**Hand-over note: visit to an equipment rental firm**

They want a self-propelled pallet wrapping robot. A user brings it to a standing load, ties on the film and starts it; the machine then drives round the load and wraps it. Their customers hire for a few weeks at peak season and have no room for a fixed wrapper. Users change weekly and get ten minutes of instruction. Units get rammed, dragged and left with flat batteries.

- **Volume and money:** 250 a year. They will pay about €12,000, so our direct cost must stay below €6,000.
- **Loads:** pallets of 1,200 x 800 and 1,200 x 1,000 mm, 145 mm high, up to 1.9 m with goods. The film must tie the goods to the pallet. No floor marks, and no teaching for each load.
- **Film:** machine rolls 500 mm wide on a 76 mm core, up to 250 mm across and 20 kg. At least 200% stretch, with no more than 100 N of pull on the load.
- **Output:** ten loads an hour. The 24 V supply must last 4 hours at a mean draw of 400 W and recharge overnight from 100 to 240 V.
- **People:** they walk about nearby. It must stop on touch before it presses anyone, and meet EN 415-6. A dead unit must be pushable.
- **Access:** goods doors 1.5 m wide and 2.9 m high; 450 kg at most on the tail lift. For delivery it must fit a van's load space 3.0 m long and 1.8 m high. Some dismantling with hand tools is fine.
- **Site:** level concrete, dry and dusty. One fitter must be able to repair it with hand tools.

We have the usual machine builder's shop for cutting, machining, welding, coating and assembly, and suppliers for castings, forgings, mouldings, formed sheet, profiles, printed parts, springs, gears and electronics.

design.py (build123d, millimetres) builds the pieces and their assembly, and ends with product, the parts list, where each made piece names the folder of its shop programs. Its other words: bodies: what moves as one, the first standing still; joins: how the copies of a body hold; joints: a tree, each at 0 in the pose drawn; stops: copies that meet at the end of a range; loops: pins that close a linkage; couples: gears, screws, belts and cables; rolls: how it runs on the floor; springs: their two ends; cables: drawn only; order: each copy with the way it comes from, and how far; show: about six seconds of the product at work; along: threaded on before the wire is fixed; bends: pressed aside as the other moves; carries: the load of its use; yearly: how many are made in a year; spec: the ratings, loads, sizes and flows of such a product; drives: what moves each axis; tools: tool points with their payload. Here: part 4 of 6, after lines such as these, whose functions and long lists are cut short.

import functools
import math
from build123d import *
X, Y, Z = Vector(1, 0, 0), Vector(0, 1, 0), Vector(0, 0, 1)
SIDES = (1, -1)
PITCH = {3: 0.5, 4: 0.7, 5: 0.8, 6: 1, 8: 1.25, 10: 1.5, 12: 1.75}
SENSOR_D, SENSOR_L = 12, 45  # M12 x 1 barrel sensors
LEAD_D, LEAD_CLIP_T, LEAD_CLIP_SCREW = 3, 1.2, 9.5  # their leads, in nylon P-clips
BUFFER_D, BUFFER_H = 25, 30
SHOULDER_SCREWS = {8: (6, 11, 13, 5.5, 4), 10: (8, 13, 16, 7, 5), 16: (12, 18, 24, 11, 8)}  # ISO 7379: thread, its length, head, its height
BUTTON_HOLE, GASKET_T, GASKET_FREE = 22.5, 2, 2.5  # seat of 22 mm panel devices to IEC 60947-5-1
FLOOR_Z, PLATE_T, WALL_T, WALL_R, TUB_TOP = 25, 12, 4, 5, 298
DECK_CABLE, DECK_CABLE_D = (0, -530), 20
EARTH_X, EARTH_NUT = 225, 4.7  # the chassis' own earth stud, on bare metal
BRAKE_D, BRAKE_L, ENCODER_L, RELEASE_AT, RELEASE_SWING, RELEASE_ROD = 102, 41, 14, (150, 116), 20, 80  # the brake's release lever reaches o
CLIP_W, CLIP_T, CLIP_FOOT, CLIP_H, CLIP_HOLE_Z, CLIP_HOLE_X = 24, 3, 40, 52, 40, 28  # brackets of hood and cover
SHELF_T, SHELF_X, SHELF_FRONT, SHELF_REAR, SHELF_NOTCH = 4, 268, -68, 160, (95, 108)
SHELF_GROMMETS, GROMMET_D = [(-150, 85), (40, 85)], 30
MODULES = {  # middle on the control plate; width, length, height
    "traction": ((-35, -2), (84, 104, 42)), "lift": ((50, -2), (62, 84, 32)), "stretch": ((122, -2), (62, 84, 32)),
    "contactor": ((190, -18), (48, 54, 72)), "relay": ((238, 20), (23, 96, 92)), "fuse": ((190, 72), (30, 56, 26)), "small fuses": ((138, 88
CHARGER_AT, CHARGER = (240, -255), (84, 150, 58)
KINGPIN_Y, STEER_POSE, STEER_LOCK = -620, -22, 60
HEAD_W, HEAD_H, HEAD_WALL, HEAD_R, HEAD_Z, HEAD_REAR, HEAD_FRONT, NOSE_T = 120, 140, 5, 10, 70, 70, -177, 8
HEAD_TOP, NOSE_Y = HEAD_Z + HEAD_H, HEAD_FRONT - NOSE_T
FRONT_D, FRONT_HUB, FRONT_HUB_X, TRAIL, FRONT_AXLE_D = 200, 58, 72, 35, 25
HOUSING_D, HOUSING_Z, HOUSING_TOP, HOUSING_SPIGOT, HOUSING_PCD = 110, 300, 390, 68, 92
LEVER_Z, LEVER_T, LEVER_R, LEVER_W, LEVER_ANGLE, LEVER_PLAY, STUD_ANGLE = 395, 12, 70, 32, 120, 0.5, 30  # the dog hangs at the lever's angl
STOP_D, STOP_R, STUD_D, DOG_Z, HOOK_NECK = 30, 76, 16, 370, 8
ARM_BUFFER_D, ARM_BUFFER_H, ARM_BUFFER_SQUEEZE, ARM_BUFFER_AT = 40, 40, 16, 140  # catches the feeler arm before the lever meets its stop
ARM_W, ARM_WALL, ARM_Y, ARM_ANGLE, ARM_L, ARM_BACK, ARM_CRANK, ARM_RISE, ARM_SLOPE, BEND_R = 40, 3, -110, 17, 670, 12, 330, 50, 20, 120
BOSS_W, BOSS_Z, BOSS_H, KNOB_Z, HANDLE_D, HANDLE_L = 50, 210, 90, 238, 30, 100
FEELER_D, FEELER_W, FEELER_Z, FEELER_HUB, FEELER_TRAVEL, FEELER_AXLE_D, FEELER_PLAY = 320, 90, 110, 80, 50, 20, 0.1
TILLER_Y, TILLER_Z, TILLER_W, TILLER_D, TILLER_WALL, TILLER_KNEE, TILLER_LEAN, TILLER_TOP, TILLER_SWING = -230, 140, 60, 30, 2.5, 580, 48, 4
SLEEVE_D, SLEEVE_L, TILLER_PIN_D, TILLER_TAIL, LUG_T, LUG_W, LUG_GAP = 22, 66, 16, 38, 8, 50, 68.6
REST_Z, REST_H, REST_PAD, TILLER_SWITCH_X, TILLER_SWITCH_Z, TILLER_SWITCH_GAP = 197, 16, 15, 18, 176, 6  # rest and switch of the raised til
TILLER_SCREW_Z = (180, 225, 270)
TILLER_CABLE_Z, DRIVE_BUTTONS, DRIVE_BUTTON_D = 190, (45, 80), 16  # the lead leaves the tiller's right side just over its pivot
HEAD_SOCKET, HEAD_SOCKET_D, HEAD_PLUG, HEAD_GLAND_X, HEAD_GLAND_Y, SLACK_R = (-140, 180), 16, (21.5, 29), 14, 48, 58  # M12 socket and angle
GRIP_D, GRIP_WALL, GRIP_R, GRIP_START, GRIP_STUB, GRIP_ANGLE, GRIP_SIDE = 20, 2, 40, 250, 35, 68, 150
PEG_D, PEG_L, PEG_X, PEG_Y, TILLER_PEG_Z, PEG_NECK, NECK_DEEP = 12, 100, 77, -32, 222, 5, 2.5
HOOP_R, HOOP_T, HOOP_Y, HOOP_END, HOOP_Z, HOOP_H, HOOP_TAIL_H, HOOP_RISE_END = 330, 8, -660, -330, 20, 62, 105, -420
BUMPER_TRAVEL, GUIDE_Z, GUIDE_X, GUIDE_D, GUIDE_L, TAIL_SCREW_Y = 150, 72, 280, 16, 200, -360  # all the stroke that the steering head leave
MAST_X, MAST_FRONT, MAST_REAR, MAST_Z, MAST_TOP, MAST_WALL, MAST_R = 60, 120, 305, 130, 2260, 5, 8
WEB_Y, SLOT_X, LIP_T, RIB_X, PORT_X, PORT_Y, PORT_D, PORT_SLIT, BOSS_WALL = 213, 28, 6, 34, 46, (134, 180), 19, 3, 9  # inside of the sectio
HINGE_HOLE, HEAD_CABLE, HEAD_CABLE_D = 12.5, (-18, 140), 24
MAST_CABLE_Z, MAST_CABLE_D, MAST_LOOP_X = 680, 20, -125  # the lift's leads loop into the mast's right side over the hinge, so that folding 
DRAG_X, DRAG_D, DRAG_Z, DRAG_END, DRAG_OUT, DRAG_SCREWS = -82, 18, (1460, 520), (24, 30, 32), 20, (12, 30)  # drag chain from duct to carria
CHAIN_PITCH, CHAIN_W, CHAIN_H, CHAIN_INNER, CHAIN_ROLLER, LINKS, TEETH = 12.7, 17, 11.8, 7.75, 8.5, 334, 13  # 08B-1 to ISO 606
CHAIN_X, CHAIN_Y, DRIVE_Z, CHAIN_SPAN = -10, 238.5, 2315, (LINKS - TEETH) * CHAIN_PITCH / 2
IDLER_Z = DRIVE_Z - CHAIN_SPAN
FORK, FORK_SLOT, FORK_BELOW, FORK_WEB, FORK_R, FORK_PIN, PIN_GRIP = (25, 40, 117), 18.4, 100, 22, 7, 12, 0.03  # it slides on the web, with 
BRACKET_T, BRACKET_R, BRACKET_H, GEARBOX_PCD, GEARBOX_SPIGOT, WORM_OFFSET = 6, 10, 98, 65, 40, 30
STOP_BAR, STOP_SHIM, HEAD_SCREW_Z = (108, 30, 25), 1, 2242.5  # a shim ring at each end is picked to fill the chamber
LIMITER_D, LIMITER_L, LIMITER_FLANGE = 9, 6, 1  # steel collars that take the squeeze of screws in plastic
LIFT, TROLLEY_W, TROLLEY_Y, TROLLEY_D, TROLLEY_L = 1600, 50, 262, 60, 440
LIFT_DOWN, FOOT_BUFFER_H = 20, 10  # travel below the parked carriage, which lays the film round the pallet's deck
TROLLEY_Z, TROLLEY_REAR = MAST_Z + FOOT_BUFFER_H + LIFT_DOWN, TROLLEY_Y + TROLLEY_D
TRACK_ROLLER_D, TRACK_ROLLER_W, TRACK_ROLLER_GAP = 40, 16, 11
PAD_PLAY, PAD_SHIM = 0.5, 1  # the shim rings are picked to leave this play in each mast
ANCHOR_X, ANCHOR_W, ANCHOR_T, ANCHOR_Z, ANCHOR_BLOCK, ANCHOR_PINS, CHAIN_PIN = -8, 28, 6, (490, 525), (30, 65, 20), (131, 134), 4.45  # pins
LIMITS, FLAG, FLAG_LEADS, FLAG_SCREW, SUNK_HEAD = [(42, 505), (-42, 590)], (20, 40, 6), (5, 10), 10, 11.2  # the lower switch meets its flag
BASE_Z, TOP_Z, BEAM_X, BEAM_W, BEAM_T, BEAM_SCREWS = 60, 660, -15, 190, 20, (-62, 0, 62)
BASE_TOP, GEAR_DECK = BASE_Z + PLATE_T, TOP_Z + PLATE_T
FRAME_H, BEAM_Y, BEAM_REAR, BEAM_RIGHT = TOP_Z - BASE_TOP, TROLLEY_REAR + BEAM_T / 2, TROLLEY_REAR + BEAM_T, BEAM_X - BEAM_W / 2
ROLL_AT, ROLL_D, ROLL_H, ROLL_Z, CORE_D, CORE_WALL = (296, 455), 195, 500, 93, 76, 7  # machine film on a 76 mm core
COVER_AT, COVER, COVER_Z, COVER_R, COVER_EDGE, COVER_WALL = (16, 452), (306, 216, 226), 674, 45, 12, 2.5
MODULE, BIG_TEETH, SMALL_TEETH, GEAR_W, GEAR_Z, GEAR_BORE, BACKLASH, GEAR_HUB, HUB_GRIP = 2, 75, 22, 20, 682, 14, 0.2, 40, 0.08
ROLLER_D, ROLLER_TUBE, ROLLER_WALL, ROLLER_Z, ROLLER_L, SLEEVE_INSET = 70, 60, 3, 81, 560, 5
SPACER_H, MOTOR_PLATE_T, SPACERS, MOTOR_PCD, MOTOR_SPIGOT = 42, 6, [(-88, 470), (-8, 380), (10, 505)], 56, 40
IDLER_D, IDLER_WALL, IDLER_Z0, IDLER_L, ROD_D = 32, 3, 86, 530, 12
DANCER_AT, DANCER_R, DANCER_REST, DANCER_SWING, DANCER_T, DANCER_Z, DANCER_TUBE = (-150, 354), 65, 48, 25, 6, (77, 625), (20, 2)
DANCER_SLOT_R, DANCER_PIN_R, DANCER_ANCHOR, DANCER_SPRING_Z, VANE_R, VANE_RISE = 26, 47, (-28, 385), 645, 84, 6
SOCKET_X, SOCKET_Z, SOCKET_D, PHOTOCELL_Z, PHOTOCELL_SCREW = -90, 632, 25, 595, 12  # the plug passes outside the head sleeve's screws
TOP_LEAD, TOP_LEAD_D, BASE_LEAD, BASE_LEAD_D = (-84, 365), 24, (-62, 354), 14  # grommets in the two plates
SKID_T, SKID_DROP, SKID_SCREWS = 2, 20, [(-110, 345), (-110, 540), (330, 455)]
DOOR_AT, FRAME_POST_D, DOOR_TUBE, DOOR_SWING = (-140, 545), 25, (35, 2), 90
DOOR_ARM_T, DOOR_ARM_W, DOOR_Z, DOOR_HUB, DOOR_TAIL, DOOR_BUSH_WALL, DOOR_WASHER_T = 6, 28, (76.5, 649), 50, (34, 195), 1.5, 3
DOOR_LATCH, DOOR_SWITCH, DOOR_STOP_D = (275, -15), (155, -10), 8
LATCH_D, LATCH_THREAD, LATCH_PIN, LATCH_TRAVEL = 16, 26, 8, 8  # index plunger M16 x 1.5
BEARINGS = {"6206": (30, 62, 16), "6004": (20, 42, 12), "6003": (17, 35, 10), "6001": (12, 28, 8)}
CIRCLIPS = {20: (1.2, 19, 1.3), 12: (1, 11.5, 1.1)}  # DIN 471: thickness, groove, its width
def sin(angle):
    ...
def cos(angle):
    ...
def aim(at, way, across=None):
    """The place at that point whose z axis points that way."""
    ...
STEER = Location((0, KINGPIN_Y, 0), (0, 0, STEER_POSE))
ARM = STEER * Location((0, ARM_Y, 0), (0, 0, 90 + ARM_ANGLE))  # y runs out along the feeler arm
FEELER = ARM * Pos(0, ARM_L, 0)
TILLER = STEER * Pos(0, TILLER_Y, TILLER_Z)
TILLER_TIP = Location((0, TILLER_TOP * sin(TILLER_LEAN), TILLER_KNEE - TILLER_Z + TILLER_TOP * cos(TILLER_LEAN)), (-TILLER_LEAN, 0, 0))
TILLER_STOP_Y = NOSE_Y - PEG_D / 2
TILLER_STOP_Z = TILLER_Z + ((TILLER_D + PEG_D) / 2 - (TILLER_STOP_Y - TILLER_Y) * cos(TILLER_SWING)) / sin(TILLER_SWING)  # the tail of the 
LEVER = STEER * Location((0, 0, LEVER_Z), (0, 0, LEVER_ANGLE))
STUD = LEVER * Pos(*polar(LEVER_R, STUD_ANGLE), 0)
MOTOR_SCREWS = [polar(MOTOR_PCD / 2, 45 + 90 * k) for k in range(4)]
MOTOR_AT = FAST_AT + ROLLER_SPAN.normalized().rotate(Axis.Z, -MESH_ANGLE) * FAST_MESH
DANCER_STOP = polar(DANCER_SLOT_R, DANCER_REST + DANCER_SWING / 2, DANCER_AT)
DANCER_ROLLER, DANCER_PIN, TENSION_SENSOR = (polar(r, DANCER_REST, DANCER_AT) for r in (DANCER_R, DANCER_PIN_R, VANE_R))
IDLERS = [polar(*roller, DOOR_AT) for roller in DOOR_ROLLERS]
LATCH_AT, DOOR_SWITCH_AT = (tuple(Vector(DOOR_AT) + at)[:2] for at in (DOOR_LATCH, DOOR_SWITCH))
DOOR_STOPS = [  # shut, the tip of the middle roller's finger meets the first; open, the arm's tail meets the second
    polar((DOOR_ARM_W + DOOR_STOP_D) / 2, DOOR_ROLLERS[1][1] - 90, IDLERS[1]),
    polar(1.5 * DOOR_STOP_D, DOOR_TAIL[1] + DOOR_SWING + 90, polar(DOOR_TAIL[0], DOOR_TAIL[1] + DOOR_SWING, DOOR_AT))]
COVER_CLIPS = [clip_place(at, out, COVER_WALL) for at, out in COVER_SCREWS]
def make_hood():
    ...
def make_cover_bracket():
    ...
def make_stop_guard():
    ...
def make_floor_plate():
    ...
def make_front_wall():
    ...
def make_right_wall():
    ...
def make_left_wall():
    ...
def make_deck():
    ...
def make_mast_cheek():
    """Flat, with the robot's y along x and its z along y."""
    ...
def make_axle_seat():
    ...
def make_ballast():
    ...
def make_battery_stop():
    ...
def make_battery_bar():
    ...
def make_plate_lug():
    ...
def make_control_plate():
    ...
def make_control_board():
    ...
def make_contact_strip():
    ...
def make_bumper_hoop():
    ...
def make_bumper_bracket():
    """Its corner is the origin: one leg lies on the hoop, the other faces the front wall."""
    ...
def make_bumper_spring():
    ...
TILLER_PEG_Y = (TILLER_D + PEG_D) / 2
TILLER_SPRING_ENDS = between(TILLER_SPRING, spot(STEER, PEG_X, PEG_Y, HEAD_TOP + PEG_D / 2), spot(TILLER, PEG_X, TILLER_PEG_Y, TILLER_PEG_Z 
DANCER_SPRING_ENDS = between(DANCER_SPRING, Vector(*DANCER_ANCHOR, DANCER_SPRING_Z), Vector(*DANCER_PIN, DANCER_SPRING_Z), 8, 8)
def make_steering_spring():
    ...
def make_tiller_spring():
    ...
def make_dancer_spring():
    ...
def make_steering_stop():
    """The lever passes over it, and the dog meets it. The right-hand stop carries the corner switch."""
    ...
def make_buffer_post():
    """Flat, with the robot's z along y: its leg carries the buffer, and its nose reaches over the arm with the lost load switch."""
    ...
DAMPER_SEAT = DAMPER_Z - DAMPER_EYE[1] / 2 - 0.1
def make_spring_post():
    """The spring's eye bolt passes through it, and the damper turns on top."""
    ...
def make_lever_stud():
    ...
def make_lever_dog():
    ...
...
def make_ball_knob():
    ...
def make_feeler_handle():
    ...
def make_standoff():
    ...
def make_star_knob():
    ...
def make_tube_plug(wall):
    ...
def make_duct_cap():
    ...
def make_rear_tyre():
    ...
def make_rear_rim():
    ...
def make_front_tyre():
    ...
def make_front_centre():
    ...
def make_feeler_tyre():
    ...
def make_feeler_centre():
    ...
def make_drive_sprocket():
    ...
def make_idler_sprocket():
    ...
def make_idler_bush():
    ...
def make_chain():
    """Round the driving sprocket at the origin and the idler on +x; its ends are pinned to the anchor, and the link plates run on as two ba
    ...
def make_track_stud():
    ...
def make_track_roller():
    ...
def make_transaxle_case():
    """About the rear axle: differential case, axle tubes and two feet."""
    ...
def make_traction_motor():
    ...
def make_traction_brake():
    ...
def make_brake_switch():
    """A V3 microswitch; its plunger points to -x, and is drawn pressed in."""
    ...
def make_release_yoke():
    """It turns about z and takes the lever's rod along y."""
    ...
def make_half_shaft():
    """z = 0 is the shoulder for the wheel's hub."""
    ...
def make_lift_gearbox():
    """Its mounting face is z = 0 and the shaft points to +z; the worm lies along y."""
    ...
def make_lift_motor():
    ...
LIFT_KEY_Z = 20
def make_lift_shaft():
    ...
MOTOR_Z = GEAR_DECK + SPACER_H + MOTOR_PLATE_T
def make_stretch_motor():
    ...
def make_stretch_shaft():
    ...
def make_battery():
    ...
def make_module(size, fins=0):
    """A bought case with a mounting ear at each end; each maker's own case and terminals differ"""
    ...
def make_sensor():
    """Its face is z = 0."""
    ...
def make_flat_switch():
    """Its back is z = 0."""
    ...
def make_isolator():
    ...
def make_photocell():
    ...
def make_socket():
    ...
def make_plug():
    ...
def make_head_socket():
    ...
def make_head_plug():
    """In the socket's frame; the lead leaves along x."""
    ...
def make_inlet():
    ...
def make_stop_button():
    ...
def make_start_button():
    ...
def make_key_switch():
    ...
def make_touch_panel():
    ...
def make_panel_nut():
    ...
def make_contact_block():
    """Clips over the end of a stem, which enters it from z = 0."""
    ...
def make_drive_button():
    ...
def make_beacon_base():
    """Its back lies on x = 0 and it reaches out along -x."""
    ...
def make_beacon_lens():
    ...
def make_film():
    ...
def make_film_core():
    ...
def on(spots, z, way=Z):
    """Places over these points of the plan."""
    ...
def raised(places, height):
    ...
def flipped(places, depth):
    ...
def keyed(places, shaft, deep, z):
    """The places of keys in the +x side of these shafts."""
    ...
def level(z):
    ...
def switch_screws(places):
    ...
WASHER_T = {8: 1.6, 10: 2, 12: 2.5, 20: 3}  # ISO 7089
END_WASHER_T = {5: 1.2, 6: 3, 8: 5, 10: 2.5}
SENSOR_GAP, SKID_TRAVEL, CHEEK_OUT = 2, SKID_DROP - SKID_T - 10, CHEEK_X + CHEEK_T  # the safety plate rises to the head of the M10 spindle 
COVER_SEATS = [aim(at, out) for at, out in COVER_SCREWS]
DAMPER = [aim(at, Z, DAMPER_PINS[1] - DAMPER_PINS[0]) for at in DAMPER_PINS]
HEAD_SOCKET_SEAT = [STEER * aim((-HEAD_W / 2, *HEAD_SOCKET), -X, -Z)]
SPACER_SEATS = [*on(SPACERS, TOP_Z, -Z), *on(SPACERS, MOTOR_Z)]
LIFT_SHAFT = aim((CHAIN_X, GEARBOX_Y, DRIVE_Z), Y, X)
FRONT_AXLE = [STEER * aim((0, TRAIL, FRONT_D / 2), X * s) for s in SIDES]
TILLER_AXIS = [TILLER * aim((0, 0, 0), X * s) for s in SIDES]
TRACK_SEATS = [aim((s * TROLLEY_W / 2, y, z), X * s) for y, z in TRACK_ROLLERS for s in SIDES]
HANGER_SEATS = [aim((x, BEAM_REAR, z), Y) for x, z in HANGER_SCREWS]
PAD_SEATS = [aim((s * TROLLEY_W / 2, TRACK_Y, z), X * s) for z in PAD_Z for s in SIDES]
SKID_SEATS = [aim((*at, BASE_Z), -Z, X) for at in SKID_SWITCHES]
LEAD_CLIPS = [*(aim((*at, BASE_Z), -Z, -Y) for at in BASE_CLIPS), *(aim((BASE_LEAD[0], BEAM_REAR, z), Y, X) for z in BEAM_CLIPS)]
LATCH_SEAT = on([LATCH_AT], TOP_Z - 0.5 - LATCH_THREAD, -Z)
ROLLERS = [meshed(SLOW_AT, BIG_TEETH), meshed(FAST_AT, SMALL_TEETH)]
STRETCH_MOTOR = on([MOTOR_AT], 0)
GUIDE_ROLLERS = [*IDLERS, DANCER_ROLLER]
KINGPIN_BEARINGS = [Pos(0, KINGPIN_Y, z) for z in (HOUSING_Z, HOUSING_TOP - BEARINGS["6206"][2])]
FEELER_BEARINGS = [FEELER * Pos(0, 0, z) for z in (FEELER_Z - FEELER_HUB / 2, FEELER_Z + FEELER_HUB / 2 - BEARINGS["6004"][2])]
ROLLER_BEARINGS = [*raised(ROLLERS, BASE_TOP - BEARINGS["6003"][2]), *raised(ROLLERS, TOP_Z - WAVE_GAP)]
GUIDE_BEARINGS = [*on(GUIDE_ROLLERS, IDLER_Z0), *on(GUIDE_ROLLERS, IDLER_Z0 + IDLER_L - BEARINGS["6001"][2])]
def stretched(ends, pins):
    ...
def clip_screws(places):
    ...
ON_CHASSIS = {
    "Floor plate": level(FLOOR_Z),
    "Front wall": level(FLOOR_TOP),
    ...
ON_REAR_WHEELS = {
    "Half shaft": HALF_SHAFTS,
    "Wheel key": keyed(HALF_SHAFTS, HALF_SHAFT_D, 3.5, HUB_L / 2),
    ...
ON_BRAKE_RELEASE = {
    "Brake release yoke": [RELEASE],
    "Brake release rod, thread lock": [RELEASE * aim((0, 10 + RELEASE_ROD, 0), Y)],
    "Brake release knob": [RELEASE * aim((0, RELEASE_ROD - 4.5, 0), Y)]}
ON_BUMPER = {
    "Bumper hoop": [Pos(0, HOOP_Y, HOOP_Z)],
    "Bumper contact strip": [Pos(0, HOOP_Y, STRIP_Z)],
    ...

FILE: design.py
ON_STEERING = {
    "Steering head": [STEER * Pos(0, 0, HEAD_Z + HEAD_H / 2)],
    "Nose plate": [STEER * aim((0, HEAD_FRONT, HEAD_Z + HEAD_H / 2), -Y, X)],
    "Tiller lug": [STEER * aim((x, TILLER_Y, TILLER_Z), X, Y) for x in (LUG_GAP / 2, -LUG_GAP / 2 - LUG_T)],
    "Tiller stop": [STEER * aim((-LUG_GAP / 2, TILLER_STOP_Y, TILLER_STOP_Z), X)],
    "Kingpin": [LEVER * Pos(0, 0, KINGPIN_Z - LEVER_Z)],
    "Front axle": FRONT_AXLE[:1],
    "Feeler arm": [ARM * Pos(0, 0, HEAD_TOP + ARM_W / 2)],
    "Feeler boss": [FEELER * Pos(0, 0, BOSS_Z)],
    "Head spring peg": [STEER * aim((PEG_X + 12 - PEG_L, PEG_Y, HEAD_TOP + PEG_D / 2), X)],
    "Kingpin bearing inner ring": KINGPIN_BEARINGS,
    "Kingpin spacer": raised(KINGPIN_BEARINGS[:1], BEARINGS["6206"][2]),
    "Kingpin collar": [Pos(0, KINGPIN_Y, HOUSING_TOP)],
    "Steering lever": [LEVER],
    "Lever stud": [STUD],
    "Lever dog": [LEVER * Pos(LEVER_R, 0, DOG_Z - LEVER_Z)],
    "Damper stud screw": raised([STUD], DAMPER_SEAT - LEVER_Z),
    "Lever washer": raised([LEVER], LEVER_T),
    "Lever screw, thread lock": raised([LEVER], LEVER_T + END_WASHER_T[10]),
    "Front wheel washer": raised(FRONT_AXLE, FRONT_CLIP_X - WASHER_T[20]),
    "Front wheel circlip": raised(FRONT_AXLE, FRONT_CLIP_X),
    "Feeler knob": [FEELER * aim(((FEELER_AXLE_D - FEELER_PLAY) / 2 + 20, 0, KNOB_Z), X)],
    "Tiller pin": TILLER_AXIS[:1],
    "Tiller bolt": raised(TILLER_AXIS[:1], LUG_GAP / 2 + LUG_T),
    "Tiller nut": raised(TILLER_AXIS[1:], LUG_GAP / 2 + LUG_T),
    "Tiller rest": [STEER * aim((0, NOSE_Y, REST_Z), -Y, X)],
    "Tiller pad": [STEER * aim((0, NOSE_Y - REST_L, REST_Z), -Y, X)],
    "Tiller switch": [STEER * aim((TILLER_SWITCH_X, TILLER_Y + TILLER_D / 2 + TILLER_SWITCH_GAP, TILLER_SWITCH_Z), -Y)],
    "Tiller switch nut": [STEER * aim((TILLER_SWITCH_X, NOSE_Y, TILLER_SWITCH_Z), -Y)],
    "Head socket": HEAD_SOCKET_SEAT,
    "Head plug": HEAD_SOCKET_SEAT,
    "Head gland": [STEER * Pos(s * HEAD_GLAND_X, HEAD_GLAND_Y, HEAD_TOP) for s in SIDES],
    "Tiller spring": stretched(TILLER_SPRING_ENDS, STEER.x_axis.direction)}

ON_FRONT_WHEELS = {
    "Front wheel centre": raised(FRONT_AXLE, FRONT_HUB_X + FRONT_HUB / 2 + 0.25),
    "Front tyre": raised(FRONT_AXLE, FRONT_HUB_X + FRONT_HUB / 2 + 0.25)}

ON_TILLER = {
    "Tiller": [TILLER],
    "Tiller sleeve": TILLER_AXIS[:1],
    "Tiller grip": [TILLER * TILLER_TIP * aim((s * TILLER_W / 2, 0, -GRIP_START), -Y * s, X * s) for s in SIDES],
    "Tiller spring peg": [TILLER * aim((PEG_X + 12 - PEG_L, TILLER_PEG_Y, TILLER_PEG_Z - TILLER_Z), X)],
    "Tiller bush": raised(TILLER_AXIS, SLEEVE_L / 2),
    "Tiller gland": [TILLER * aim((-TILLER_W / 2, 0, TILLER_CABLE_Z - TILLER_Z), -X)],
    "Tiller screw": [TILLER * aim((0, -TILLER_D / 2, z - TILLER_Z), -Y) for z in TILLER_SCREW_Z],
    "Drive button": [TILLER * TILLER_TIP * aim((0, -TILLER_D / 2, -back), -Y) for back in DRIVE_BUTTONS],
    "Tiller plug": [TILLER * TILLER_TIP]}

ON_FEELER_AXLE = {
    "Feeler axle": raised([FEELER], FEELER_FOOT),
    "Feeler handle": raised([FEELER], FEELER_TOP),
    "Feeler bearing inner ring": FEELER_BEARINGS,
    "Feeler spacer": raised(FEELER_BEARINGS[:1], BEARINGS["6004"][2]),
    "Feeler circlip": [FEELER * Pos(0, 0, z) for z in (FEELER_Z - FEELER_HUB / 2 - CIRCLIPS[20][0], BOSS_Z + BOSS_H)]}

ON_FEELER_WHEEL = {
    "Feeler wheel centre": raised([FEELER], FEELER_Z),
    "Feeler tyre": raised([FEELER], FEELER_Z),
    "Feeler bearing outer ring": FEELER_BEARINGS}

ON_LIFT_SHAFT = {
    "Lift shaft": [LIFT_SHAFT],
    "Sprocket key": keyed([LIFT_SHAFT], 20, 3.5, LIFT_KEY_Z),
    "Drive sprocket": [aim((CHAIN_X, CHAIN_Y, DRIVE_Z), -Y, X)],
    "Sprocket set screw, thread lock": [Pos(CHAIN_X, CHAIN_Y - 14, DRIVE_Z + 18)]}

ON_CARRIAGE = {
    "Trolley": level(TROLLEY_Z),
    "Track roller stud": TRACK_SEATS,
    "Pad shim": PAD_SEATS,
    "Side pad": raised(PAD_SEATS, PAD_SHIM),
    "Anchor block": [aim((ANCHOR_X, TROLLEY_Y, sum(ANCHOR_Z) / 2), -Y, X)],
    "Chain anchor": [aim((0, ANCHOR_Y, 0), -Y, X)],
    "Anchor screw, thread lock": [aim((x, ANCHOR_Y - ANCHOR_T, z), -Y) for x, z in ANCHOR_SCREWS],
    "Carriage beam": [Pos(0, BEAM_Y, BASE_TOP)],
    "Hanger washer": HANGER_SEATS,
    "Hanger screw": raised(HANGER_SEATS, WASHER_T[8]),
    "Limit switch": [aim((x, MAST_REAR + FLAG[2] + SENSOR_GAP, z), -Y) for x, z in LIMITS],
    "Limit switch nut": [aim((x, BEAM_REAR, z), Y) for x, z in LIMITS],
    "Bottom plate": level(BASE_Z),
    "Top plate": level(TOP_Z),
    "Frame post": on([DOOR_AT], BASE_TOP),
    "Door washer": [*on([DOOR_AT], BASE_TOP), *on([DOOR_AT], DOOR_Z[1] + DOOR_ARM_T + DOOR_BUSH_WALL)],
    "Door stop": on(DOOR_STOPS, GEAR_DECK, -Z),
    "Door switch": on([DOOR_SWITCH_AT], DOOR_Z[1] + DOOR_ARM_T + SENSOR_GAP, -Z),
    "Door switch nut": on([DOOR_SWITCH_AT], GEAR_DECK),
    "Top plate grommet": on([TOP_LEAD], GEAR_DECK),
    "Bottom plate grommet": on([BASE_LEAD], BASE_TOP),
    "Frame washer": on(FRAME_SCREWS, BASE_Z, -Z),
    "Lower frame screw": on(FRAME_SCREWS, BASE_Z - WASHER_T[8], -Z),
    "Upper frame screw": on(FRAME_SCREWS, GEAR_DECK),
    "Lower rod screw": on([DANCER_AT], BASE_Z, -Z),
    "Upper rod screw": on([DANCER_AT], GEAR_DECK),
    "Roller bearing outer ring": ROLLER_BEARINGS,
    "Roller wave washer": raised(ROLLER_BEARINGS[2:], BEARINGS["6003"][2]),
    "Dancer pivot": on([DANCER_AT], BASE_TOP),
    "Pivot circlip": [Pos(*DANCER_AT, z) for z in PIVOT_CLIPS],
    "Dancer stop": on([DANCER_STOP], TOP_Z, -Z),
    "Dancer anchor": on([DANCER_ANCHOR], TOP_Z, -Z),
    "Dancer spring": stretched(DANCER_SPRING_ENDS, Z),
    "Film tension sensor": on([TENSION_SENSOR], DANCER_Z[1] + DANCER_T + 3, -Z),
    "Tension sensor nut": on([TENSION_SENSOR], TOP_Z, -Z),
    "Motor spacer": on(SPACERS, GEAR_DECK),
    "Motor plate": level(GEAR_DECK + SPACER_H),
    "Spacer washer": SPACER_SEATS,
    "Spacer screw": raised(SPACER_SEATS, END_WASHER_T[6]),
    "Stretch motor": on([MOTOR_AT], MOTOR_Z),
    "Stretch motor screw": on([MOTOR_AT + at for at in MOTOR_SCREWS], MOTOR_Z - MOTOR_PLATE_T, -Z),
    "Carriage socket": [aim((SOCKET_X, TROLLEY_REAR, SOCKET_Z), -Y, -Z)],
    "Carriage plug": [aim((SOCKET_X, TROLLEY_REAR - 6, SOCKET_Z), -Y, -Z)],
    "Drag chain moving end": [aim((DRAG_X, TROLLEY_REAR, DRAG_Z[1]), -Y, X)],
    "Moving end screw": [aim((DRAG_X, TROLLEY_REAR - 4, DRAG_Z[1] + z), -Y) for z in DRAG_SCREWS],
    "Photocell": [aim((BEAM_RIGHT, BEAM_Y, PHOTOCELL_Z), -X, Z)],
    "Photocell screw": [aim((BEAM_RIGHT - 20, BEAM_Y, PHOTOCELL_Z + s * PHOTOCELL_SCREW), -X) for s in SIDES],
    "Carriage cover": [Pos(*COVER_AT, COVER_Z)],
    "Cover bracket": COVER_CLIPS,
    "Cover bracket nut": flipped(COVER_SEATS, COVER_WALL + GASKET_T + CLIP_T),
    "Cover bracket screw": clip_screws(COVER_CLIPS),
    "Cover inner washer": flipped(COVER_SEATS, COVER_WALL),
    "Cover outer washer": COVER_SEATS,
    "Cover screw, nylon patch": raised(COVER_SEATS, GASKET_T),
    "Roll spindle": on([ROLL_AT], BASE_TOP),
    "Spindle screw": on([ROLL_AT], BASE_Z, -Z),
    "Roll seat": on([ROLL_AT], BASE_TOP),
    "Drag washer": on([ROLL_AT], BASE_TOP + ROLL_SEAT_T),
    "Safety plate guide": on(SKID_SCREWS, BASE_Z, -Z),
    "Safety plate switch": SKID_SEATS,
    "Safety switch screw": switch_screws(SKID_SEATS),
    "Lead clip": LEAD_CLIPS,
    "Lead clip screw": [place * Pos(LEAD_CLIP_SCREW, 0, 2 * LEAD_CLIP_T) for place in LEAD_CLIPS]}

ON_DOOR = {
    "Door arm": [Pos(*DOOR_AT, z) for z in DOOR_Z],
    "Door tube": on([DOOR_AT], DOOR_FOOT),
    "Carriage door": [Pos(*DOOR_AT, DOOR_FOOT)],
    "Door bush": [*on([DOOR_AT], DOOR_Z[0], -Z), *on([DOOR_AT], DOOR_Z[1] + DOOR_ARM_T)],
    "Idler axle": on(IDLERS, DOOR_FOOT),
    "Idler circlip": [Pos(*at, z) for z in IDLER_CLIPS for at in IDLERS],
    "Idler screw": [*on(IDLERS, DOOR_Z[0], -Z), *on(IDLERS, DOOR_Z[1] + DOOR_ARM_T)],
    "Door latch body": LATCH_SEAT,
    "Door latch nut": on([LATCH_AT], DOOR_Z[1], -Z)}

ON_STRETCH_ROLLERS = {
    "Roller tube": raised(ROLLERS, ROLLER_Z),
    "Roller sleeve": raised(ROLLERS, ROLLER_Z + SLEEVE_INSET),
    "Lower journal": flipped(ROLLERS, -ROLLER_Z),
    "Upper journal": raised(ROLLERS, ROLLER_TOP),
    "Roller bearing inner ring": ROLLER_BEARINGS,
    "Gear key": keyed(ROLLERS, GEAR_BORE, KEY_DEEP, GEAR_Z + GEAR_W / 2),
    "Gear washer": raised(ROLLERS, GEAR_Z + GEAR_W),
    "Gear screw, thread lock": raised(ROLLERS, GEAR_Z + GEAR_W + END_WASHER_T[5])}

ON_STRETCH_SHAFT = {
    "Stretch motor shaft": raised(STRETCH_MOTOR, MOTOR_Z),
    "Motor pinion": raised(STRETCH_MOTOR, GEAR_Z),
    "Pinion key": keyed(STRETCH_MOTOR, GEAR_BORE, KEY_DEEP, GEAR_Z + GEAR_W / 2),
    "Pinion washer": flipped(STRETCH_MOTOR, -GEAR_Z),
    "Pinion screw, thread lock": flipped(STRETCH_MOTOR, END_WASHER_T[5] - GEAR_Z)}

ON_DANCER = {
    "Dancer arm": [Location((*DANCER_AT, z), (0, 0, DANCER_REST)) for z in DANCER_Z],
    "Dancer tube": on([DANCER_AT], DANCER_AXLE_Z),
    "Dancer bush": [*on([DANCER_AT], DANCER_Z[0], -Z), *on([DANCER_AT], DANCER_Z[1] + DANCER_T)],
    "Dancer axle": on([DANCER_ROLLER], DANCER_AXLE_Z),
    "Dancer circlip": [Pos(*DANCER_ROLLER, z) for z in IDLER_CLIPS],
    "Dancer screw": [*on([DANCER_ROLLER], DANCER_Z[0], -Z), *on([DANCER_ROLLER], DANCER_Z[1] + DANCER_T)],
    "Dancer spring pin": on([DANCER_PIN], DANCER_Z[1] + DANCER_T)}

ON_FILM_ROLL = {
    "Film": on([ROLL_AT], ROLL_Z),
    "Film core": on([ROLL_AT], ROLL_Z),
    "Core plug": [*on([ROLL_AT], ROLL_Z), *on([ROLL_AT], ROLL_Z + ROLL_H, -Z)]}

PLACES = {
    **ON_CHASSIS, **ON_REAR_WHEELS, **ON_BRAKE_RELEASE, **ON_BUMPER, **ON_STEERING, **ON_FRONT_WHEELS, **ON_TILLER, **ON_FEELER_AXLE, **ON_FEELER_WHEEL,
    **ON_LIFT_SHAFT, **ON_CARRIAGE, **ON_DOOR, **ON_STRETCH_ROLLERS, **ON_STRETCH_SHAFT, **ON_DANCER, **ON_FILM_ROLL,
    "Idler sprocket": [aim((CHAIN_X, CHAIN_Y, IDLER_Z), -Y, X * cos(180 / TEETH) - Z * sin(180 / TEETH))],
    "Damper tube": DAMPER[:1],
    "Damper rod": DAMPER[1:],
    "Track roller": raised(TRACK_SEATS, TRACK_ROLLER_GAP + TRACK_ROLLER_W / 2),
    "Stretch gear": raised(ROLLERS[:1], GEAR_Z),
    "Gear hub": raised(ROLLERS[:1], GEAR_Z),
    "Door latch pin": LATCH_SEAT,
    "Roller pinion": raised(ROLLERS[1:], GEAR_Z),
    "Guide roller": on(GUIDE_ROLLERS, IDLER_Z0),
    "Guide bearing inner ring": GUIDE_BEARINGS,
    "Guide bearing outer ring": GUIDE_BEARINGS,
    "Safety plate": level(BASE_Z - SKID_DROP)}


def placed(name, piece):
    return [place * piece for place in PLACES[name]]


if __name__ == "__main__":
    cover_bracket, spring_peg, pinion, sensor = make_cover_bracket(), make_spring_peg(), make_stretch_pinion(), make_sensor()
    soft_washer, gasket, thin_nut, clinch_nut = make_washer(6.4, 18, GASKET_T), make_washer(BUTTON_HOLE, 32, GASKET_FREE), make_nut(SENSOR_D, 6), make_clinch_nut()
    flat_switch, drag_chain_end = make_flat_switch(), make_drag_chain_end()
    assembly = Compound(children=[
        *placed("Floor plate", make_floor_plate()),  # Floor plate
        *placed("Front wall", make_front_wall()),  # Front wall
        *placed("Left wall", make_left_wall()),  # Left wall
        *placed("Right wall", make_right_wall()),  # Right wall
        *placed("Deck", make_deck()),  # Deck

        *placed("Mast cheek", make_mast_cheek()),  # Mast cheek
        *placed("Axle seat", make_axle_seat()),  # Axle seat
        *placed("Battery stop", make_battery_stop()),  # Battery stop
        *placed("Steering stop", make_steering_stop()),  # Steering stop
        *placed("Spring post", make_spring_post()),  # Spring post
        *placed("Mast rest", make_mast_rest()),  # Mast rest
        *placed("Mast pad", make_mast_pad()),  # Mast pad
        *placed("Buffer post", make_buffer_post()),  # Buffer post
        *placed("Plate lug", make_plate_lug()),  # Plate lug
        *placed("Steering buffer", make_buffer(ARM_BUFFER_D, ARM_BUFFER_H)),  # Steering buffer
        *placed("Corner switch", flat_switch),  # Corner switch
        *placed("Corner switch screw", make_cap_screw(3, 12)),  # Corner switch screw
        *placed("Lost load switch", flat_switch),  # Lost load switch
        *placed("Lost load switch screw", make_cap_screw(3, 12)),  # Lost load switch screw
        *placed("Ballast", make_ballast()),  # Ballast
        *placed("Ballast screw", make_hex_bolt(10, 110)),  # Ballast screw
        *placed("Transaxle case", make_transaxle_case()),  # Transaxle case
        *placed("Traction motor", make_traction_motor()),  # Traction motor
        *placed("Traction brake and encoder", make_traction_brake()),  # Traction brake and encoder
        *placed("Brake release switch", make_brake_switch()),  # Brake release switch
        *placed("Half shaft", make_half_shaft()),  # Half shaft
        *placed("Brake release yoke", make_release_yoke()),  # Brake release yoke
        *placed("Brake release rod, thread lock", make_threaded_rod(RELEASE_ROD)),  # Brake release rod, thread lock
        *placed("Brake release knob", make_ball_knob()),  # Brake release knob
        *placed("Transaxle screw", make_cap_screw(10, 30)),  # Transaxle screw
        *placed("Wheel key", make_key(6, 32)),  # Wheel key
        *placed("Rear rim", make_rear_rim()),  # Rear rim
        *placed("Rear tyre", make_rear_tyre()),  # Rear tyre
        *placed("Wheel washer", make_washer(8.4, 30, END_WASHER_T[8])),  # Wheel washer
        *placed("Wheel screw, thread lock", make_cap_screw(8, 25)),  # Wheel screw, thread lock
        *placed("Battery", make_battery()),  # Battery
        *placed("Battery tie rod", make_threaded_rod(250)),  # Battery tie rod
        *placed("Battery bar", make_battery_bar()),  # Battery bar
        *placed("Battery nut", make_lock_nut(8)),  # Battery nut
        *placed("Mains inlet", make_inlet()),  # Mains inlet
        *placed("Inlet screw", make_button_screw(3, 8)),  # Inlet screw
        *placed("Battery isolator", make_isolator()),  # Battery isolator
        *placed("Isolator screw", make_button_screw(5, 10)),  # Isolator screw
        *placed("Earth screw", make_button_screw(5, 16)),  # Earth screw
        *placed("Earth nut", make_nut(5, EARTH_NUT)),  # Earth nut
        *placed("Earth terminal", make_washer(5.3, 10, 1)),  # Earth terminal
        *placed("Charger", make_module(CHARGER, 7)),  # Charger
        *placed("Charger screw", make_button_screw(4, 10)),  # Charger screw
        *placed("Deck grommet", make_grommet(DECK_CABLE_D, PLATE_T)),  # Deck grommet
        *placed("Control plate", make_control_plate()),  # Control plate
        *placed("Control plate washer", make_washer(6.4, 17, END_WASHER_T[6])),  # Control plate washer
        *placed("Control plate screw", make_button_screw(6, 16)),  # Control plate screw
        *placed("Control plate nut", clinch_nut),  # Control plate nut
        *placed("Control plate grommet", make_grommet(GROMMET_D, SHELF_T)),  # Control plate grommet
        *placed("Traction driver", make_module(MODULES["traction"][1], 7)),  # Traction driver
        *placed("Motor driver", make_module(MODULES["lift"][1], 5)),  # Motor driver
        *placed("Contactor", make_module(MODULES["contactor"][1])),  # Contactor
        *placed("Safety relay", make_module(MODULES["relay"][1])),  # Safety relay
        *placed("Main fuse", make_module(MODULES["fuse"][1])),  # Main fuse
        *placed("Branch fuses", make_module(MODULES["small fuses"][1])),  # Branch fuses
        *placed("Module screw, nylon patch", make_button_screw(4, 10)),  # Module screw, nylon patch
        *placed("Board standoff", make_standoff()),  # Board standoff
        *placed("Control board", make_control_board()),  # Control board
        *placed("Board screw", make_button_screw(3, 8)),  # Board screw
        *placed("Hood", make_hood()),  # Hood
        *placed("Hood bracket", cover_bracket),  # Hood bracket
        *placed("Hood bracket nut", clinch_nut),  # Hood bracket nut
        *placed("Hood bracket screw", make_button_screw(6, 12)),  # Hood bracket screw
        *placed("Hood inner washer", soft_washer),  # Hood inner washer
        *placed("Hood outer washer", soft_washer),  # Hood outer washer
        *placed("Hood screw, nylon patch", make_button_screw(6, 16)),  # Hood screw, nylon patch
        *placed("Panel gasket", gasket),  # Panel gasket
        *placed("Panel inner gasket", gasket),  # Panel inner gasket
        *placed("Stop guard", make_stop_guard()),  # Stop guard
        *placed("Emergency stop button", make_stop_button()),  # Emergency stop button
        *placed("Touch panel", make_touch_panel()),  # Touch panel
        *placed("Start button", make_start_button()),  # Start button
        *placed("Key switch", make_key_switch()),  # Key switch
        *placed("Reset button", make_start_button()),  # Reset button
        *placed("Panel nut", make_panel_nut()),  # Panel nut
        *placed("Stop contact block", make_contact_block()),  # Stop contact block
        *placed("Start contact block", make_contact_block()),  # Start contact block
        *placed("Key contact block", make_contact_block()),  # Key contact block
        *placed("Reset contact block", make_contact_block()),  # Reset contact block
        *placed("Bumper hoop", make_bumper_hoop()),  # Bumper hoop
        *placed("Bumper bracket", make_bumper_bracket()),  # Bumper bracket
        *placed("Hoop nut", clinch_nut),  # Hoop nut
        *placed("Hoop collar", make_limiter(HOOP_T)),  # Hoop collar
        *placed("Hoop screw", make_button_screw(6, 20)),  # Hoop screw
        *placed("Bumper guide", make_shoulder_screw(GUIDE_D, GUIDE_L)),  # Bumper guide
        *placed("Bumper spring", make_bumper_spring()),  # Bumper spring
        *placed("Bumper tail screw", make_shoulder_screw(10, 16)),  # Bumper tail screw
        *placed("Bumper guide nut", make_nut(12, 10.8)),  # Bumper guide nut
        *placed("Bumper tail nut", make_nut(8, 6.8)),  # Bumper tail nut
        *placed("Bumper contact strip", make_contact_strip()),  # Bumper contact strip
        *placed("Bumper gland", make_gland()),  # Bumper gland
        *placed("Kingpin housing", make_kingpin_housing()),  # Kingpin housing
        *placed("Housing screw", make_cap_screw(8, 30)),  # Housing screw
        *placed("Kingpin bearing outer ring", make_outer_ring("6206")),  # Kingpin bearing outer ring
        *placed("Kingpin bearing inner ring", make_inner_ring("6206")),  # Kingpin bearing inner ring
        *placed("Steering head", make_steering_head()),  # Steering head
        *placed("Nose plate", make_nose_plate()),  # Nose plate
        *placed("Tiller lug", make_tiller_lug()),  # Tiller lug
        *placed("Tiller stop", make_tiller_stop()),  # Tiller stop
        *placed("Tiller rest", make_tiller_rest()),  # Tiller rest
        *placed("Kingpin", make_kingpin()),  # Kingpin
        *placed("Front axle", make_front_axle()),  # Front axle
        *placed("Feeler arm", make_feeler_arm()),  # Feeler arm
        *placed("Feeler boss", make_feeler_boss()),  # Feeler boss
        *placed("Head spring peg", spring_peg),  # Head spring peg
        *placed("Kingpin spacer", make_kingpin_spacer()),  # Kingpin spacer
        *placed("Kingpin collar", make_kingpin_collar()),  # Kingpin collar
        *placed("Steering lever", make_steering_lever()),  # Steering lever
        *placed("Lever stud", make_lever_stud()),  # Lever stud
        *placed("Lever dog", make_lever_dog()),  # Lever dog
        *placed("Lever washer", make_washer(10.5, 30, END_WASHER_T[10])),  # Lever washer
        *placed("Lever screw, thread lock", make_hex_bolt(10, 20)),  # Lever screw, thread lock
        *placed("Steering spring", make_steering_spring()),  # Steering spring
        *placed("Spring eye bolt", make_eye_bolt()),  # Spring eye bolt
        *placed("Eye bolt nut", make_nut(10, 8.4)),  # Eye bolt nut
        *placed("Damper tube", make_damper_tube()),  # Damper tube
        *placed("Damper rod", make_damper_rod()),  # Damper rod
        *placed("Damper post screw", make_shoulder_screw(8, 12)),  # Damper post screw
        *placed("Damper stud screw", make_shoulder_screw(8, 12)),  # Damper stud screw
        *placed("Head socket", make_head_socket()),  # Head socket
        *placed("Head plug", make_head_plug()),  # Head plug
        *placed("Head gland", make_gland()),  # Head gland
        *placed("Front wheel centre", make_front_centre()),  # Front wheel centre
        *placed("Front tyre", make_front_tyre()),  # Front tyre
        *placed("Front wheel washer", make_washer(21, 37, WASHER_T[20])),  # Front wheel washer
        *placed("Front wheel circlip", make_circlip(20)),  # Front wheel circlip
        *placed("Feeler axle", make_feeler_axle()),  # Feeler axle
        *placed("Feeler spacer", make_feeler_spacer()),  # Feeler spacer
        *placed("Feeler bearing inner ring", make_inner_ring("6004")),  # Feeler bearing inner ring
        *placed("Feeler bearing outer ring", make_outer_ring("6004")),  # Feeler bearing outer ring
        *placed("Feeler circlip", make_circlip(20)),  # Feeler circlip
        *placed("Feeler wheel centre", make_feeler_centre()),  # Feeler wheel centre
        *placed("Feeler tyre", make_feeler_tyre()),  # Feeler tyre
        *placed("Feeler knob", make_star_knob()),  # Feeler knob
        *placed("Feeler handle", make_feeler_handle()),  # Feeler handle
        *placed("Tiller", make_tiller()),  # Tiller
        *placed("Tiller sleeve", make_tiller_sleeve()),  # Tiller sleeve
        *placed("Tiller grip", make_tiller_grip()),  # Tiller grip
        *placed("Tiller spring peg", spring_peg),  # Tiller spring peg
        *placed("Tiller bush", make_flanged_bush(TILLER_PIN_D, 12)),  # Tiller bush
        *placed("Tiller pin", make_tiller_pin()),  # Tiller pin
        *placed("Tiller bolt", make_hex_bolt(10, 100)),  # Tiller bolt
        *placed("Tiller nut", make_lock_nut(10)),  # Tiller nut
        *placed("Tiller gland", make_gland()),  # Tiller gland
        *placed("Tiller screw", make_button_screw(6, 8)),  # Tiller screw
        *placed("Drive button", make_drive_button()),  # Drive button
        *placed("Tiller plug", make_tube_plug(TILLER_WALL)),  # Tiller plug
        *placed("Tiller pad", make_tiller_pad()),  # Tiller pad
        *placed("Tiller switch", sensor),  # Tiller switch
        *placed("Tiller switch nut", thin_nut),  # Tiller switch nut
        *placed("Tiller spring", make_tiller_spring()),  # Tiller spring
        *placed("Mast", make_mast()),  # Mast
        *placed("Mast foot", make_mast_foot()),  # Mast foot
        *placed("Foot screw", make_cap_screw(8, 60)),  # Foot screw
        *placed("Mast shim", make_mast_shim()),  # Mast shim
        *placed("Lock washer", make_washer(10.5, 20, WASHER_T[10])),  # Lock washer
        *placed("Lock screw", make_hex_bolt(10, 30)),  # Lock screw
        *placed("Hinge washer", make_washer(13, 24, WASHER_T[12])),  # Hinge washer
        *placed("Hinge bolt", make_hex_bolt(12, 170)),  # Hinge bolt
        *placed("Hinge nut", make_lock_nut(12)),  # Hinge nut
        *placed("Mast grommet", make_grommet(MAST_CABLE_D, BOSS_WALL)),  # Mast grommet
        *placed("Cable duct", make_cable_duct()),  # Cable duct
        *placed("Duct screw", make_button_screw(5, 10)),  # Duct screw
        *placed("Duct cap", make_duct_cap()),  # Duct cap
        *placed("Duct rivet nut", make_rivet_nut()),  # Duct rivet nut
        *placed("Drag chain fixed end", drag_chain_end),  # Drag chain fixed end
        *placed("Fixed end screw", make_button_screw(4, 16)),  # Fixed end screw
        *placed("Drag chain moving end", drag_chain_end),  # Drag chain moving end
        *placed("Moving end screw", make_button_screw(4, 12)),  # Moving end screw
        *placed("Limit flag", make_limit_flag()),  # Limit flag
        *placed("Flag screw, thread lock", make_sunk_screw()),  # Flag screw, thread lock
        *placed("Limit switch", sensor),  # Limit switch
        *placed("Limit switch nut", thin_nut),  # Limit switch nut
        *placed("Foot buffer", make_buffer(BUFFER_D, FOOT_BUFFER_H)),  # Foot buffer
        *placed("Lift buffer", make_buffer(BUFFER_D, BUFFER_H)),  # Lift buffer
        *placed("Stop bar", make_stop_bar()),  # Stop bar
        *placed("Stop bar shim", make_washer(7, 13, STOP_SHIM)),  # Stop bar shim
        *placed("Tension fork", make_tension_fork()),  # Tension fork
        *placed("Jack screw, nylon patch", make_hex_bolt(10, 100)),  # Jack screw, nylon patch
        *placed("Jack collar nut, thread lock", make_nut(10, 5)),  # Jack collar nut, thread lock
        *placed("Idler pin", make_round_bar(FORK_PIN, FORK[1])),  # Idler pin
        *placed("Idler sprocket bearing", make_idler_bush()),  # Idler sprocket bearing
        *placed("Idler sprocket", make_idler_sprocket()),  # Idler sprocket
        *placed("Chain", make_chain()),  # Chain
        *placed("Motor bracket", make_motor_bracket()),  # Motor bracket
        *placed("Bracket grommet", make_grommet(HEAD_CABLE_D, BRACKET_T)),  # Bracket grommet
        *placed("Motor bracket screw, thread lock", make_cap_screw(8, 25)),  # Motor bracket screw, thread lock
        *placed("Lift gearbox", make_lift_gearbox()),  # Lift gearbox
        *placed("Lift motor", make_lift_motor()),  # Lift motor
        *placed("Lift shaft", make_lift_shaft()),  # Lift shaft
        *placed("Gearbox screw", make_cap_screw(6, 16)),  # Gearbox screw
        *placed("Sprocket key", make_key(6, 20)),  # Sprocket key
        *placed("Drive sprocket", make_drive_sprocket()),  # Drive sprocket
        *placed("Sprocket set screw, thread lock", make_set_screw(6, 8)),  # Sprocket set screw, thread lock
        *placed("Head sleeve", make_head_sleeve()),  # Head sleeve
        *placed("Sleeve washer", make_washer(LIMITER_D, 16, GASKET_T)),  # Sleeve washer
        *placed("Sleeve collar", make_limiter(LIMITER_L)),  # Sleeve collar
        *placed("Sleeve screw", make_button_screw(6, 25)),  # Sleeve screw
        *placed("Head cap", make_head_cap()),  # Head cap
        *placed("Cap screw", make_button_screw(4, 16)),  # Cap screw
        *placed("Sleeve rivet nut", make_rivet_nut()),  # Sleeve rivet nut
        *placed("Cap rivet nut", make_rivet_nut()),  # Cap rivet nut
        *placed("Beacon base", make_beacon_base()),  # Beacon base
        *placed("Beacon lens", make_beacon_lens()),  # Beacon lens
        *placed("Beacon screw", make_button_screw(4, 20)),  # Beacon screw
        *placed("Trolley", make_trolley()),  # Trolley
        *placed("Track roller stud", make_track_stud()),  # Track roller stud
        *placed("Track roller", make_track_roller()),  # Track roller
        *placed("Side pad", make_side_pad()),  # Side pad
        *placed("Pad shim", make_washer(13, 19, PAD_SHIM)),  # Pad shim
        *placed("Anchor block", make_anchor_block()),  # Anchor block
        *placed("Chain anchor", make_chain_anchor()),  # Chain anchor
        *placed("Anchor screw, thread lock", make_cap_screw(8, 45)),  # Anchor screw, thread lock
        *placed("Carriage beam", make_carriage_beam()),  # Carriage beam
        *placed("Hanger washer", make_washer(8.4, 16, WASHER_T[8])),  # Hanger washer
        *placed("Hanger screw", make_hex_bolt(8, 40)),  # Hanger screw
        *placed("Bottom plate", make_bottom_plate()),  # Bottom plate
        *placed("Top plate", make_top_plate()),  # Top plate
        *placed("Frame post", make_frame_post()),  # Frame post
        *placed("Frame washer", make_washer(8.4, 16, WASHER_T[8])),  # Frame washer
        *placed("Lower frame screw", make_cap_screw(8, 30)),  # Lower frame screw
        *placed("Upper frame screw", make_button_screw(8, 30)),  # Upper frame screw
        *placed("Lower rod screw", make_button_screw(6, 25)),  # Lower rod screw
        *placed("Upper rod screw", make_button_screw(6, 25)),  # Upper rod screw
        *placed("Roller tube", make_roller_tube()),  # Roller tube
        *placed("Roller sleeve", make_roller_sleeve()),  # Roller sleeve
        *placed("Lower journal", make_lower_journal()),  # Lower journal
        *placed("Upper journal", make_upper_journal()),  # Upper journal
        *placed("Roller bearing inner ring", make_inner_ring("6003")),  # Roller bearing inner ring
        *placed("Roller bearing outer ring", make_outer_ring("6003")),  # Roller bearing outer ring
        *placed("Roller wave washer", make_wave_washer()),  # Roller wave washer
        *placed("Stretch gear", make_stretch_wheel()),  # Stretch gear
        *placed("Gear hub", make_gear_hub()),  # Gear hub
        *placed("Roller pinion", pinion),  # Roller pinion
        *placed("Motor pinion", pinion),  # Motor pinion
        *placed("Gear key", make_key(KEY_W, KEY_L)),  # Gear key
        *placed("Gear washer", make_washer(5.3, 20, END_WASHER_T[5])),  # Gear washer
        *placed("Gear screw, thread lock", make_button_screw(5, 12)),  # Gear screw, thread lock
        *placed("Pinion key", make_key(KEY_W, KEY_L)),  # Pinion key
        *placed("Pinion washer", make_washer(5.3, 20, END_WASHER_T[5])),  # Pinion washer
        *placed("Pinion screw, thread lock", make_button_screw(5, 12)),  # Pinion screw, thread lock
        *placed("Motor plate", make_motor_plate()),  # Motor plate
        *placed("Motor spacer", make_motor_spacer()),  # Motor spacer
        *placed("Spacer washer", make_washer(6.4, 17, END_WASHER_T[6])),  # Spacer washer
        *placed("Spacer screw", make_button_screw(6, 16)),  # Spacer screw
        *placed("Stretch motor", make_stretch_motor()),  # Stretch motor
        *placed("Stretch motor shaft", make_stretch_shaft()),  # Stretch motor shaft
        *placed("Stretch motor screw", make_cap_screw(5, 16)),  # Stretch motor screw
        *placed("Guide roller", make_guide_roller()),  # Guide roller
        *placed("Guide bearing inner ring", make_inner_ring("6001")),  # Guide bearing inner ring
        *placed("Guide bearing outer ring", make_outer_ring("6001")),  # Guide bearing outer ring
        *placed("Idler axle", make_idler_axle()),  # Idler axle
        *placed("Idler circlip", make_circlip(ROD_D)),  # Idler circlip
        *placed("Idler screw", make_button_screw(6, 16)),  # Idler screw
        *placed("Dancer pivot", make_dancer_pivot()),  # Dancer pivot
        *placed("Pivot circlip", make_circlip(ROD_D)),  # Pivot circlip
        *placed("Dancer arm", make_dancer_arm()),  # Dancer arm
        *placed("Dancer tube", make_dancer_tube()),  # Dancer tube
        *placed("Dancer bush", make_flanged_bush(ROD_D, 9)),  # Dancer bush
        *placed("Dancer axle", make_dancer_axle()),  # Dancer axle
        *placed("Dancer circlip", make_circlip(ROD_D)),  # Dancer circlip
        *placed("Dancer screw", make_button_screw(6, 16)),  # Dancer screw
        *placed("Dancer spring pin", make_shoulder_screw(8, 20)),  # Dancer spring pin
        *placed("Dancer stop", make_shoulder_screw(8, 40)),  # Dancer stop
        *placed("Dancer anchor", make_shoulder_screw(8, 30)),  # Dancer anchor
        *placed("Dancer spring", make_dancer_spring()),  # Dancer spring
        *placed("Film tension sensor", sensor),  # Film tension sensor
        *placed("Tension sensor nut", thin_nut),  # Tension sensor nut
        *placed("Carriage socket", make_socket()),  # Carriage socket
        *placed("Carriage plug", make_plug()),  # Carriage plug
        *placed("Photocell", make_photocell()),  # Photocell
        *placed("Photocell screw", make_cap_screw(4, 30)),  # Photocell screw
        *placed("Carriage cover", make_carriage_cover()),  # Carriage cover
        *placed("Cover bracket", cover_bracket),  # Cover bracket
        *placed("Cover bracket nut", clinch_nut),  # Cover bracket nut
        *placed("Cover bracket screw", make_button_screw(6, 12)),  # Cover bracket screw
        *placed("Cover inner washer", soft_washer),  # Cover inner washer
        *placed("Cover outer washer", soft_washer),  # Cover outer washer
        *placed("Cover screw, nylon patch", make_button_screw(6, 16)),  # Cover screw, nylon patch
        *placed("Carriage door", make_carriage_door()),  # Carriage door
        *placed("Door arm", make_door_arm()),  # Door arm
        *placed("Door tube", make_door_tube()),  # Door tube
        *placed("Door bush", make_flanged_bush(FRAME_POST_D, 16.5, DOOR_BUSH_WALL)),  # Door bush
        *placed("Door washer", make_washer(26, 44, DOOR_WASHER_T)),  # Door washer
        *placed("Door latch body", make_latch_body()),  # Door latch body
        *placed("Door latch pin", make_latch_pin()),  # Door latch pin
        *placed("Door latch nut", make_nut(LATCH_D, 8)),  # Door latch nut
        *placed("Door stop", make_round_bar(DOOR_STOP_D, 24)),  # Door stop
        *placed("Door switch", sensor),  # Door switch
        *placed("Door switch nut", thin_nut),  # Door switch nut
        *placed("Top plate grommet", make_grommet(TOP_LEAD_D, PLATE_T)),  # Top plate grommet
        *placed("Bottom plate grommet", make_grommet(BASE_LEAD_D, PLATE_T)),  # Bottom plate grommet
        *placed("Roll spindle", make_roll_spindle()),  # Roll spindle
        *placed("Spindle screw", make_cap_screw(10, 30)),  # Spindle screw
        *placed("Roll seat", make_roll_seat()),  # Roll seat
        *placed("Drag washer", make_drag_washer()),  # Drag washer
        *placed("Core plug", make_core_plug()),  # Core plug
        *placed("Film core", make_film_core()),  # Film core
        *placed("Film", make_film()),  # Film
        *placed("Safety plate", make_safety_plate()),  # Safety plate
        *placed("Safety plate guide", make_shoulder_screw(8, SKID_DROP)),  # Safety plate guide
        *placed("Safety plate switch", flat_switch),  # Safety plate switch
        *placed("Safety switch screw", make_cap_screw(3, 12)),  # Safety switch screw
        *placed("Lead clip", make_lead_clip()),  # Lead clip
        *placed("Lead clip screw", make_button_screw(4, 10)),  # Lead clip screw
    ])


# ---------------------------------------------------------------- product

STEEL, S355, FREE_CUTTING, STAINLESS, WIRE = "mild steel S235", "structural steel S355", "free-cutting steel 11SMnPb30", "stainless steel 303", "spring steel"
ALUMINIUM, EXTRUDED, ACETAL = "aluminium 6061-T6", "aluminium 6063-T6", "acetal (POM)"
BLACK, SLATE, GREY, ZINC, BRIGHT, BLACK_ANODISED = "#1c1d20 paint", "#37414e paint", "#6d7379 paint", "zinc steel", "aluminium", "black anodised aluminium"
HOOD_GREY, HEAD_GREY, ORANGE, BLACK_PLASTIC = "#99a1a8 plastic", "#59626c plastic", "#e4672b plastic", "black plastic"

MADE = {
    (STEEL, BLACK): ["Floor plate", "Front wall", "Left wall", "Right wall", "Deck", "Mast cheek", "Axle seat", "Battery stop",
        "Steering stop", "Spring post", "Buffer post", "Mast rest", "Plate lug", "Ballast", "Bumper bracket", "Limit flag", "Carriage door", "Door arm", "Door tube", "Safety plate"],
    (STEEL, ZINC): ["Battery bar", "Control plate", "Hood bracket", "Lever stud", "Lever dog", "Kingpin spacer", "Kingpin collar", "Tension fork", "Anchor block", "Mast shim",
        "Roller tube", "Dancer arm", "Dancer tube", "Cover bracket"],
    ("FR4", "green plastic"): ["Control board"],
    ("ABS", HOOD_GREY): ["Hood"],
    ("PA12", ORANGE): ["Stop guard"],
    ("ABS", BLACK_PLASTIC): ["Bumper hoop"],
    (WIRE, ZINC): ["Bumper spring", "Steering spring", "Tiller spring", "Dancer spring"],
    (ALUMINIUM, BRIGHT): ["Kingpin housing", "Feeler spacer", "Stop bar", "Motor plate", "Motor spacer", "Guide roller", "Roll seat"],
    (STEEL, SLATE): ["Steering head", "Nose plate", "Tiller lug", "Tiller stop", "Tiller rest", "Head spring peg", "Tiller", "Tiller sleeve",
        "Tiller grip", "Tiller spring peg"],
    (S355, SLATE): ["Kingpin", "Front axle"],
    (STEEL, GREY): ["Feeler arm", "Feeler boss"],
    (S355, ZINC): ["Steering lever", "Motor bracket", "Chain anchor", "Lower journal", "Upper journal"],
    (FREE_CUTTING, ZINC): ["Feeler axle", "Tiller pin", "Idler axle", "Dancer pivot", "Dancer axle", "Roll spindle"],
    ("rubber NBR", "black rubber"): ["Tiller pad", "Mast pad", "Roller sleeve"],
    (EXTRUDED, SLATE): ["Mast", "Cable duct"],
    (ALUMINIUM, SLATE): ["Mast foot"],
    ("ABS", HEAD_GREY): ["Head sleeve", "Head cap"],
    (ALUMINIUM, BLACK_ANODISED): ["Trolley", "Carriage beam", "Bottom plate", "Top plate", "Frame post"],
    (ACETAL, "white plastic"): ["Side pad", "Stretch gear"],
    (FREE_CUTTING, "blackened steel"): ["Gear hub"],
    ("steel C45", "blackened steel"): ["Roller pinion", "Motor pinion"],
    ("ABS", ORANGE): ["Carriage cover"],
    ("felt", "grey felt"): ["Drag washer"],
    (ACETAL, BLACK_PLASTIC): ["Core plug"]}
FOLDERS = {
    "Hood bracket": "cover_bracket", "Head spring peg": "spring_peg", "Tiller spring peg": "spring_peg",
    "Stretch gear": "stretch_wheel", "Roller pinion": "stretch_pinion", "Motor pinion": "stretch_pinion",
    "Cover bracket": "cover_bracket"}
STANDARD = {
    "BEARING 6001": ["Guide bearing inner ring", "Guide bearing outer ring"],
    "BEARING 6003": ["Roller bearing inner ring", "Roller bearing outer ring"],
    "BEARING 6004": ["Feeler bearing inner ring", "Feeler bearing outer ring"],
    "CLINCH M6": ["Control plate nut", "Hood bracket nut", "Hoop nut", "Cover bracket nut"],
    "GLAND M12": ["Bumper gland", "Tiller gland", "Head gland"],
    "ISO7040 M10": ["Tiller nut"],
    "ISO7040 M12": ["Hinge nut"],
    "ISO7040 M8": ["Battery nut"],
    "ISO10642 M5x12": ["Flag screw, thread lock"],
    "ISO2338 12x40": ["Idler pin"],
    "ISO2338 8x24": ["Door stop"],
    "ISO4017 M10x100": ["Tiller bolt", "Jack screw, nylon patch"],
    "ISO4017 M10x110": ["Ballast screw"],
    "ISO4017 M10x20": ["Lever screw, thread lock"],
    "ISO4017 M10x30": ["Lock screw"],
    "ISO4017 M12x170": ["Hinge bolt"],
    "ISO4017 M8x40": ["Hanger screw"],
    "ISO4026 M6x8": ["Sprocket set screw, thread lock"],
    "ISO4032 M10": ["Eye bolt nut"],
    "ISO4032 M12": ["Bumper guide nut"],
    "ISO4032 M5": ["Earth nut"],
    "ISO4032 M8": ["Bumper tail nut"],
    "ISO4035 M10": ["Jack collar nut, thread lock"],
    "ISO4035 M12x1": ["Tiller switch nut", "Limit switch nut", "Tension sensor nut", "Door switch nut"],
    "ISO4035 M16x1.5": ["Door latch nut"],
    "ISO4762 M10x30": ["Transaxle screw", "Spindle screw"],
    "ISO4762 M3x12": ["Corner switch screw", "Lost load switch screw", "Safety switch screw"],
    "ISO4762 M4x30": ["Photocell screw"],
    "ISO4762 M5x16": ["Stretch motor screw"],
    "ISO4762 M6x16": ["Gearbox screw"],
    "ISO4762 M8x25": ["Wheel screw, thread lock", "Motor bracket screw, thread lock"],
    "ISO4762 M8x30": ["Housing screw", "Lower frame screw"],
    "ISO4762 M8x45": ["Anchor screw, thread lock"],
    "ISO4762 M8x60": ["Foot screw"],
    "ISO7089 M10": ["Lock washer"],
    "ISO7089 M12": ["Hinge washer"],
    "ISO7089 M20": ["Front wheel washer"],
    "ISO7089 M8": ["Hanger washer", "Frame washer"],
    "ISO7380 M3x8": ["Inlet screw", "Board screw"],
    "ISO7380 M4x10": ["Charger screw", "Module screw, nylon patch", "Lead clip screw"],
    "ISO7380 M4x12": ["Moving end screw"],
    "ISO7380 M4x16": ["Cap screw", "Fixed end screw"],
    "ISO7380 M4x20": ["Beacon screw"],
    "ISO7380 M5x10": ["Duct screw", "Isolator screw"],
    "ISO7380 M5x12": ["Gear screw, thread lock", "Pinion screw, thread lock"],
    "ISO7380 M5x16": ["Earth screw"],
    "ISO7380 M6x12": ["Hood bracket screw", "Cover bracket screw"],
    "ISO7380 M6x16": ["Control plate screw", "Hood screw, nylon patch", "Dancer screw", "Idler screw", "Cover screw, nylon patch", "Spacer screw"],
    "ISO7380 M6x20": ["Hoop screw"],
    "ISO7380 M6x25": ["Lower rod screw", "Upper rod screw", "Sleeve screw"],
    "ISO7380 M6x8": ["Tiller screw"],
    "ISO7380 M8x30": ["Upper frame screw"],
    "ROD M8x250": ["Battery tie rod"],
    "ROD M8x80": ["Brake release rod, thread lock"]}


def thread(male, d, start, end, pitch=None):
    return {"male": male, "d": d, "pitch": pitch or PITCH[d], "from": list(start), "to": list(end)}


def stud(d, length, pitch=None):
    return {"threads": [thread(True, d, (0, 0, 0), (0, 0, -length), pitch)]}


def tapped_holes(d, spots, z0, z1):
    return {"threads": [thread(False, d, (x, y, z0), (x, y, z1)) for x, y in spots]}


def unit(name, material, finish, grams, **more):
    return {"bought": name, "material": material, "finish": finish, "grams": grams, **more}


def circlip(shaft, grams):
    thickness, floor, width = CIRCLIPS[shaft]
    return unit(f"shaft circlip DIN 471 {shaft} x {thickness}, groove {floor} x {width}", WIRE, "blackened spring steel", grams, flexible=True)


def shoulder_screw(d, length):
    size, reach = SHOULDER_SCREWS[d][:2]
    return unit(f"shoulder screw {d} x {length}, M{size}, ISO 7379, 12.9", "steel", "blackened steel", round(0.0062 * d * d * (length + 20)), **stud(size, reach))


def parallel_key(width, length):
    return unit(f"parallel key DIN6885 A {width} x {width} x {length}, steel C45", "steel C45", "bright steel", round(0.0075 * width * width * length, 1))


def grommet(hole, panel):
    return unit(f"rubber grommet for a {hole} mm hole, {hole} x {hole - 4}, {panel} mm panel", "rubber", "black rubber", round(hole / 6, 1), flexible=True)


def barrel_sensor(kind):
    return unit(f"{kind}, M12 x 1, 24 V", "brass", "nickel", 30, **stud(SENSOR_D, SENSOR_L - 6, 1))


TRANSAXLE = "transaxle gear motor 24 V 400 W 2750 rpm, gearbox 32:1 with differential, spring brake 8 N m with latching release lever and its interlock switch, and Hall encoder"
LIFT_DRIVE = "worm gear motor 24 V 200 W 3000 rpm, gearbox 100:1, with brake 1 N m and encoder"
STRETCH_DRIVE = "planetary gear motor 24 V 250 W 3000 rpm, gearbox 10:1, with encoder"
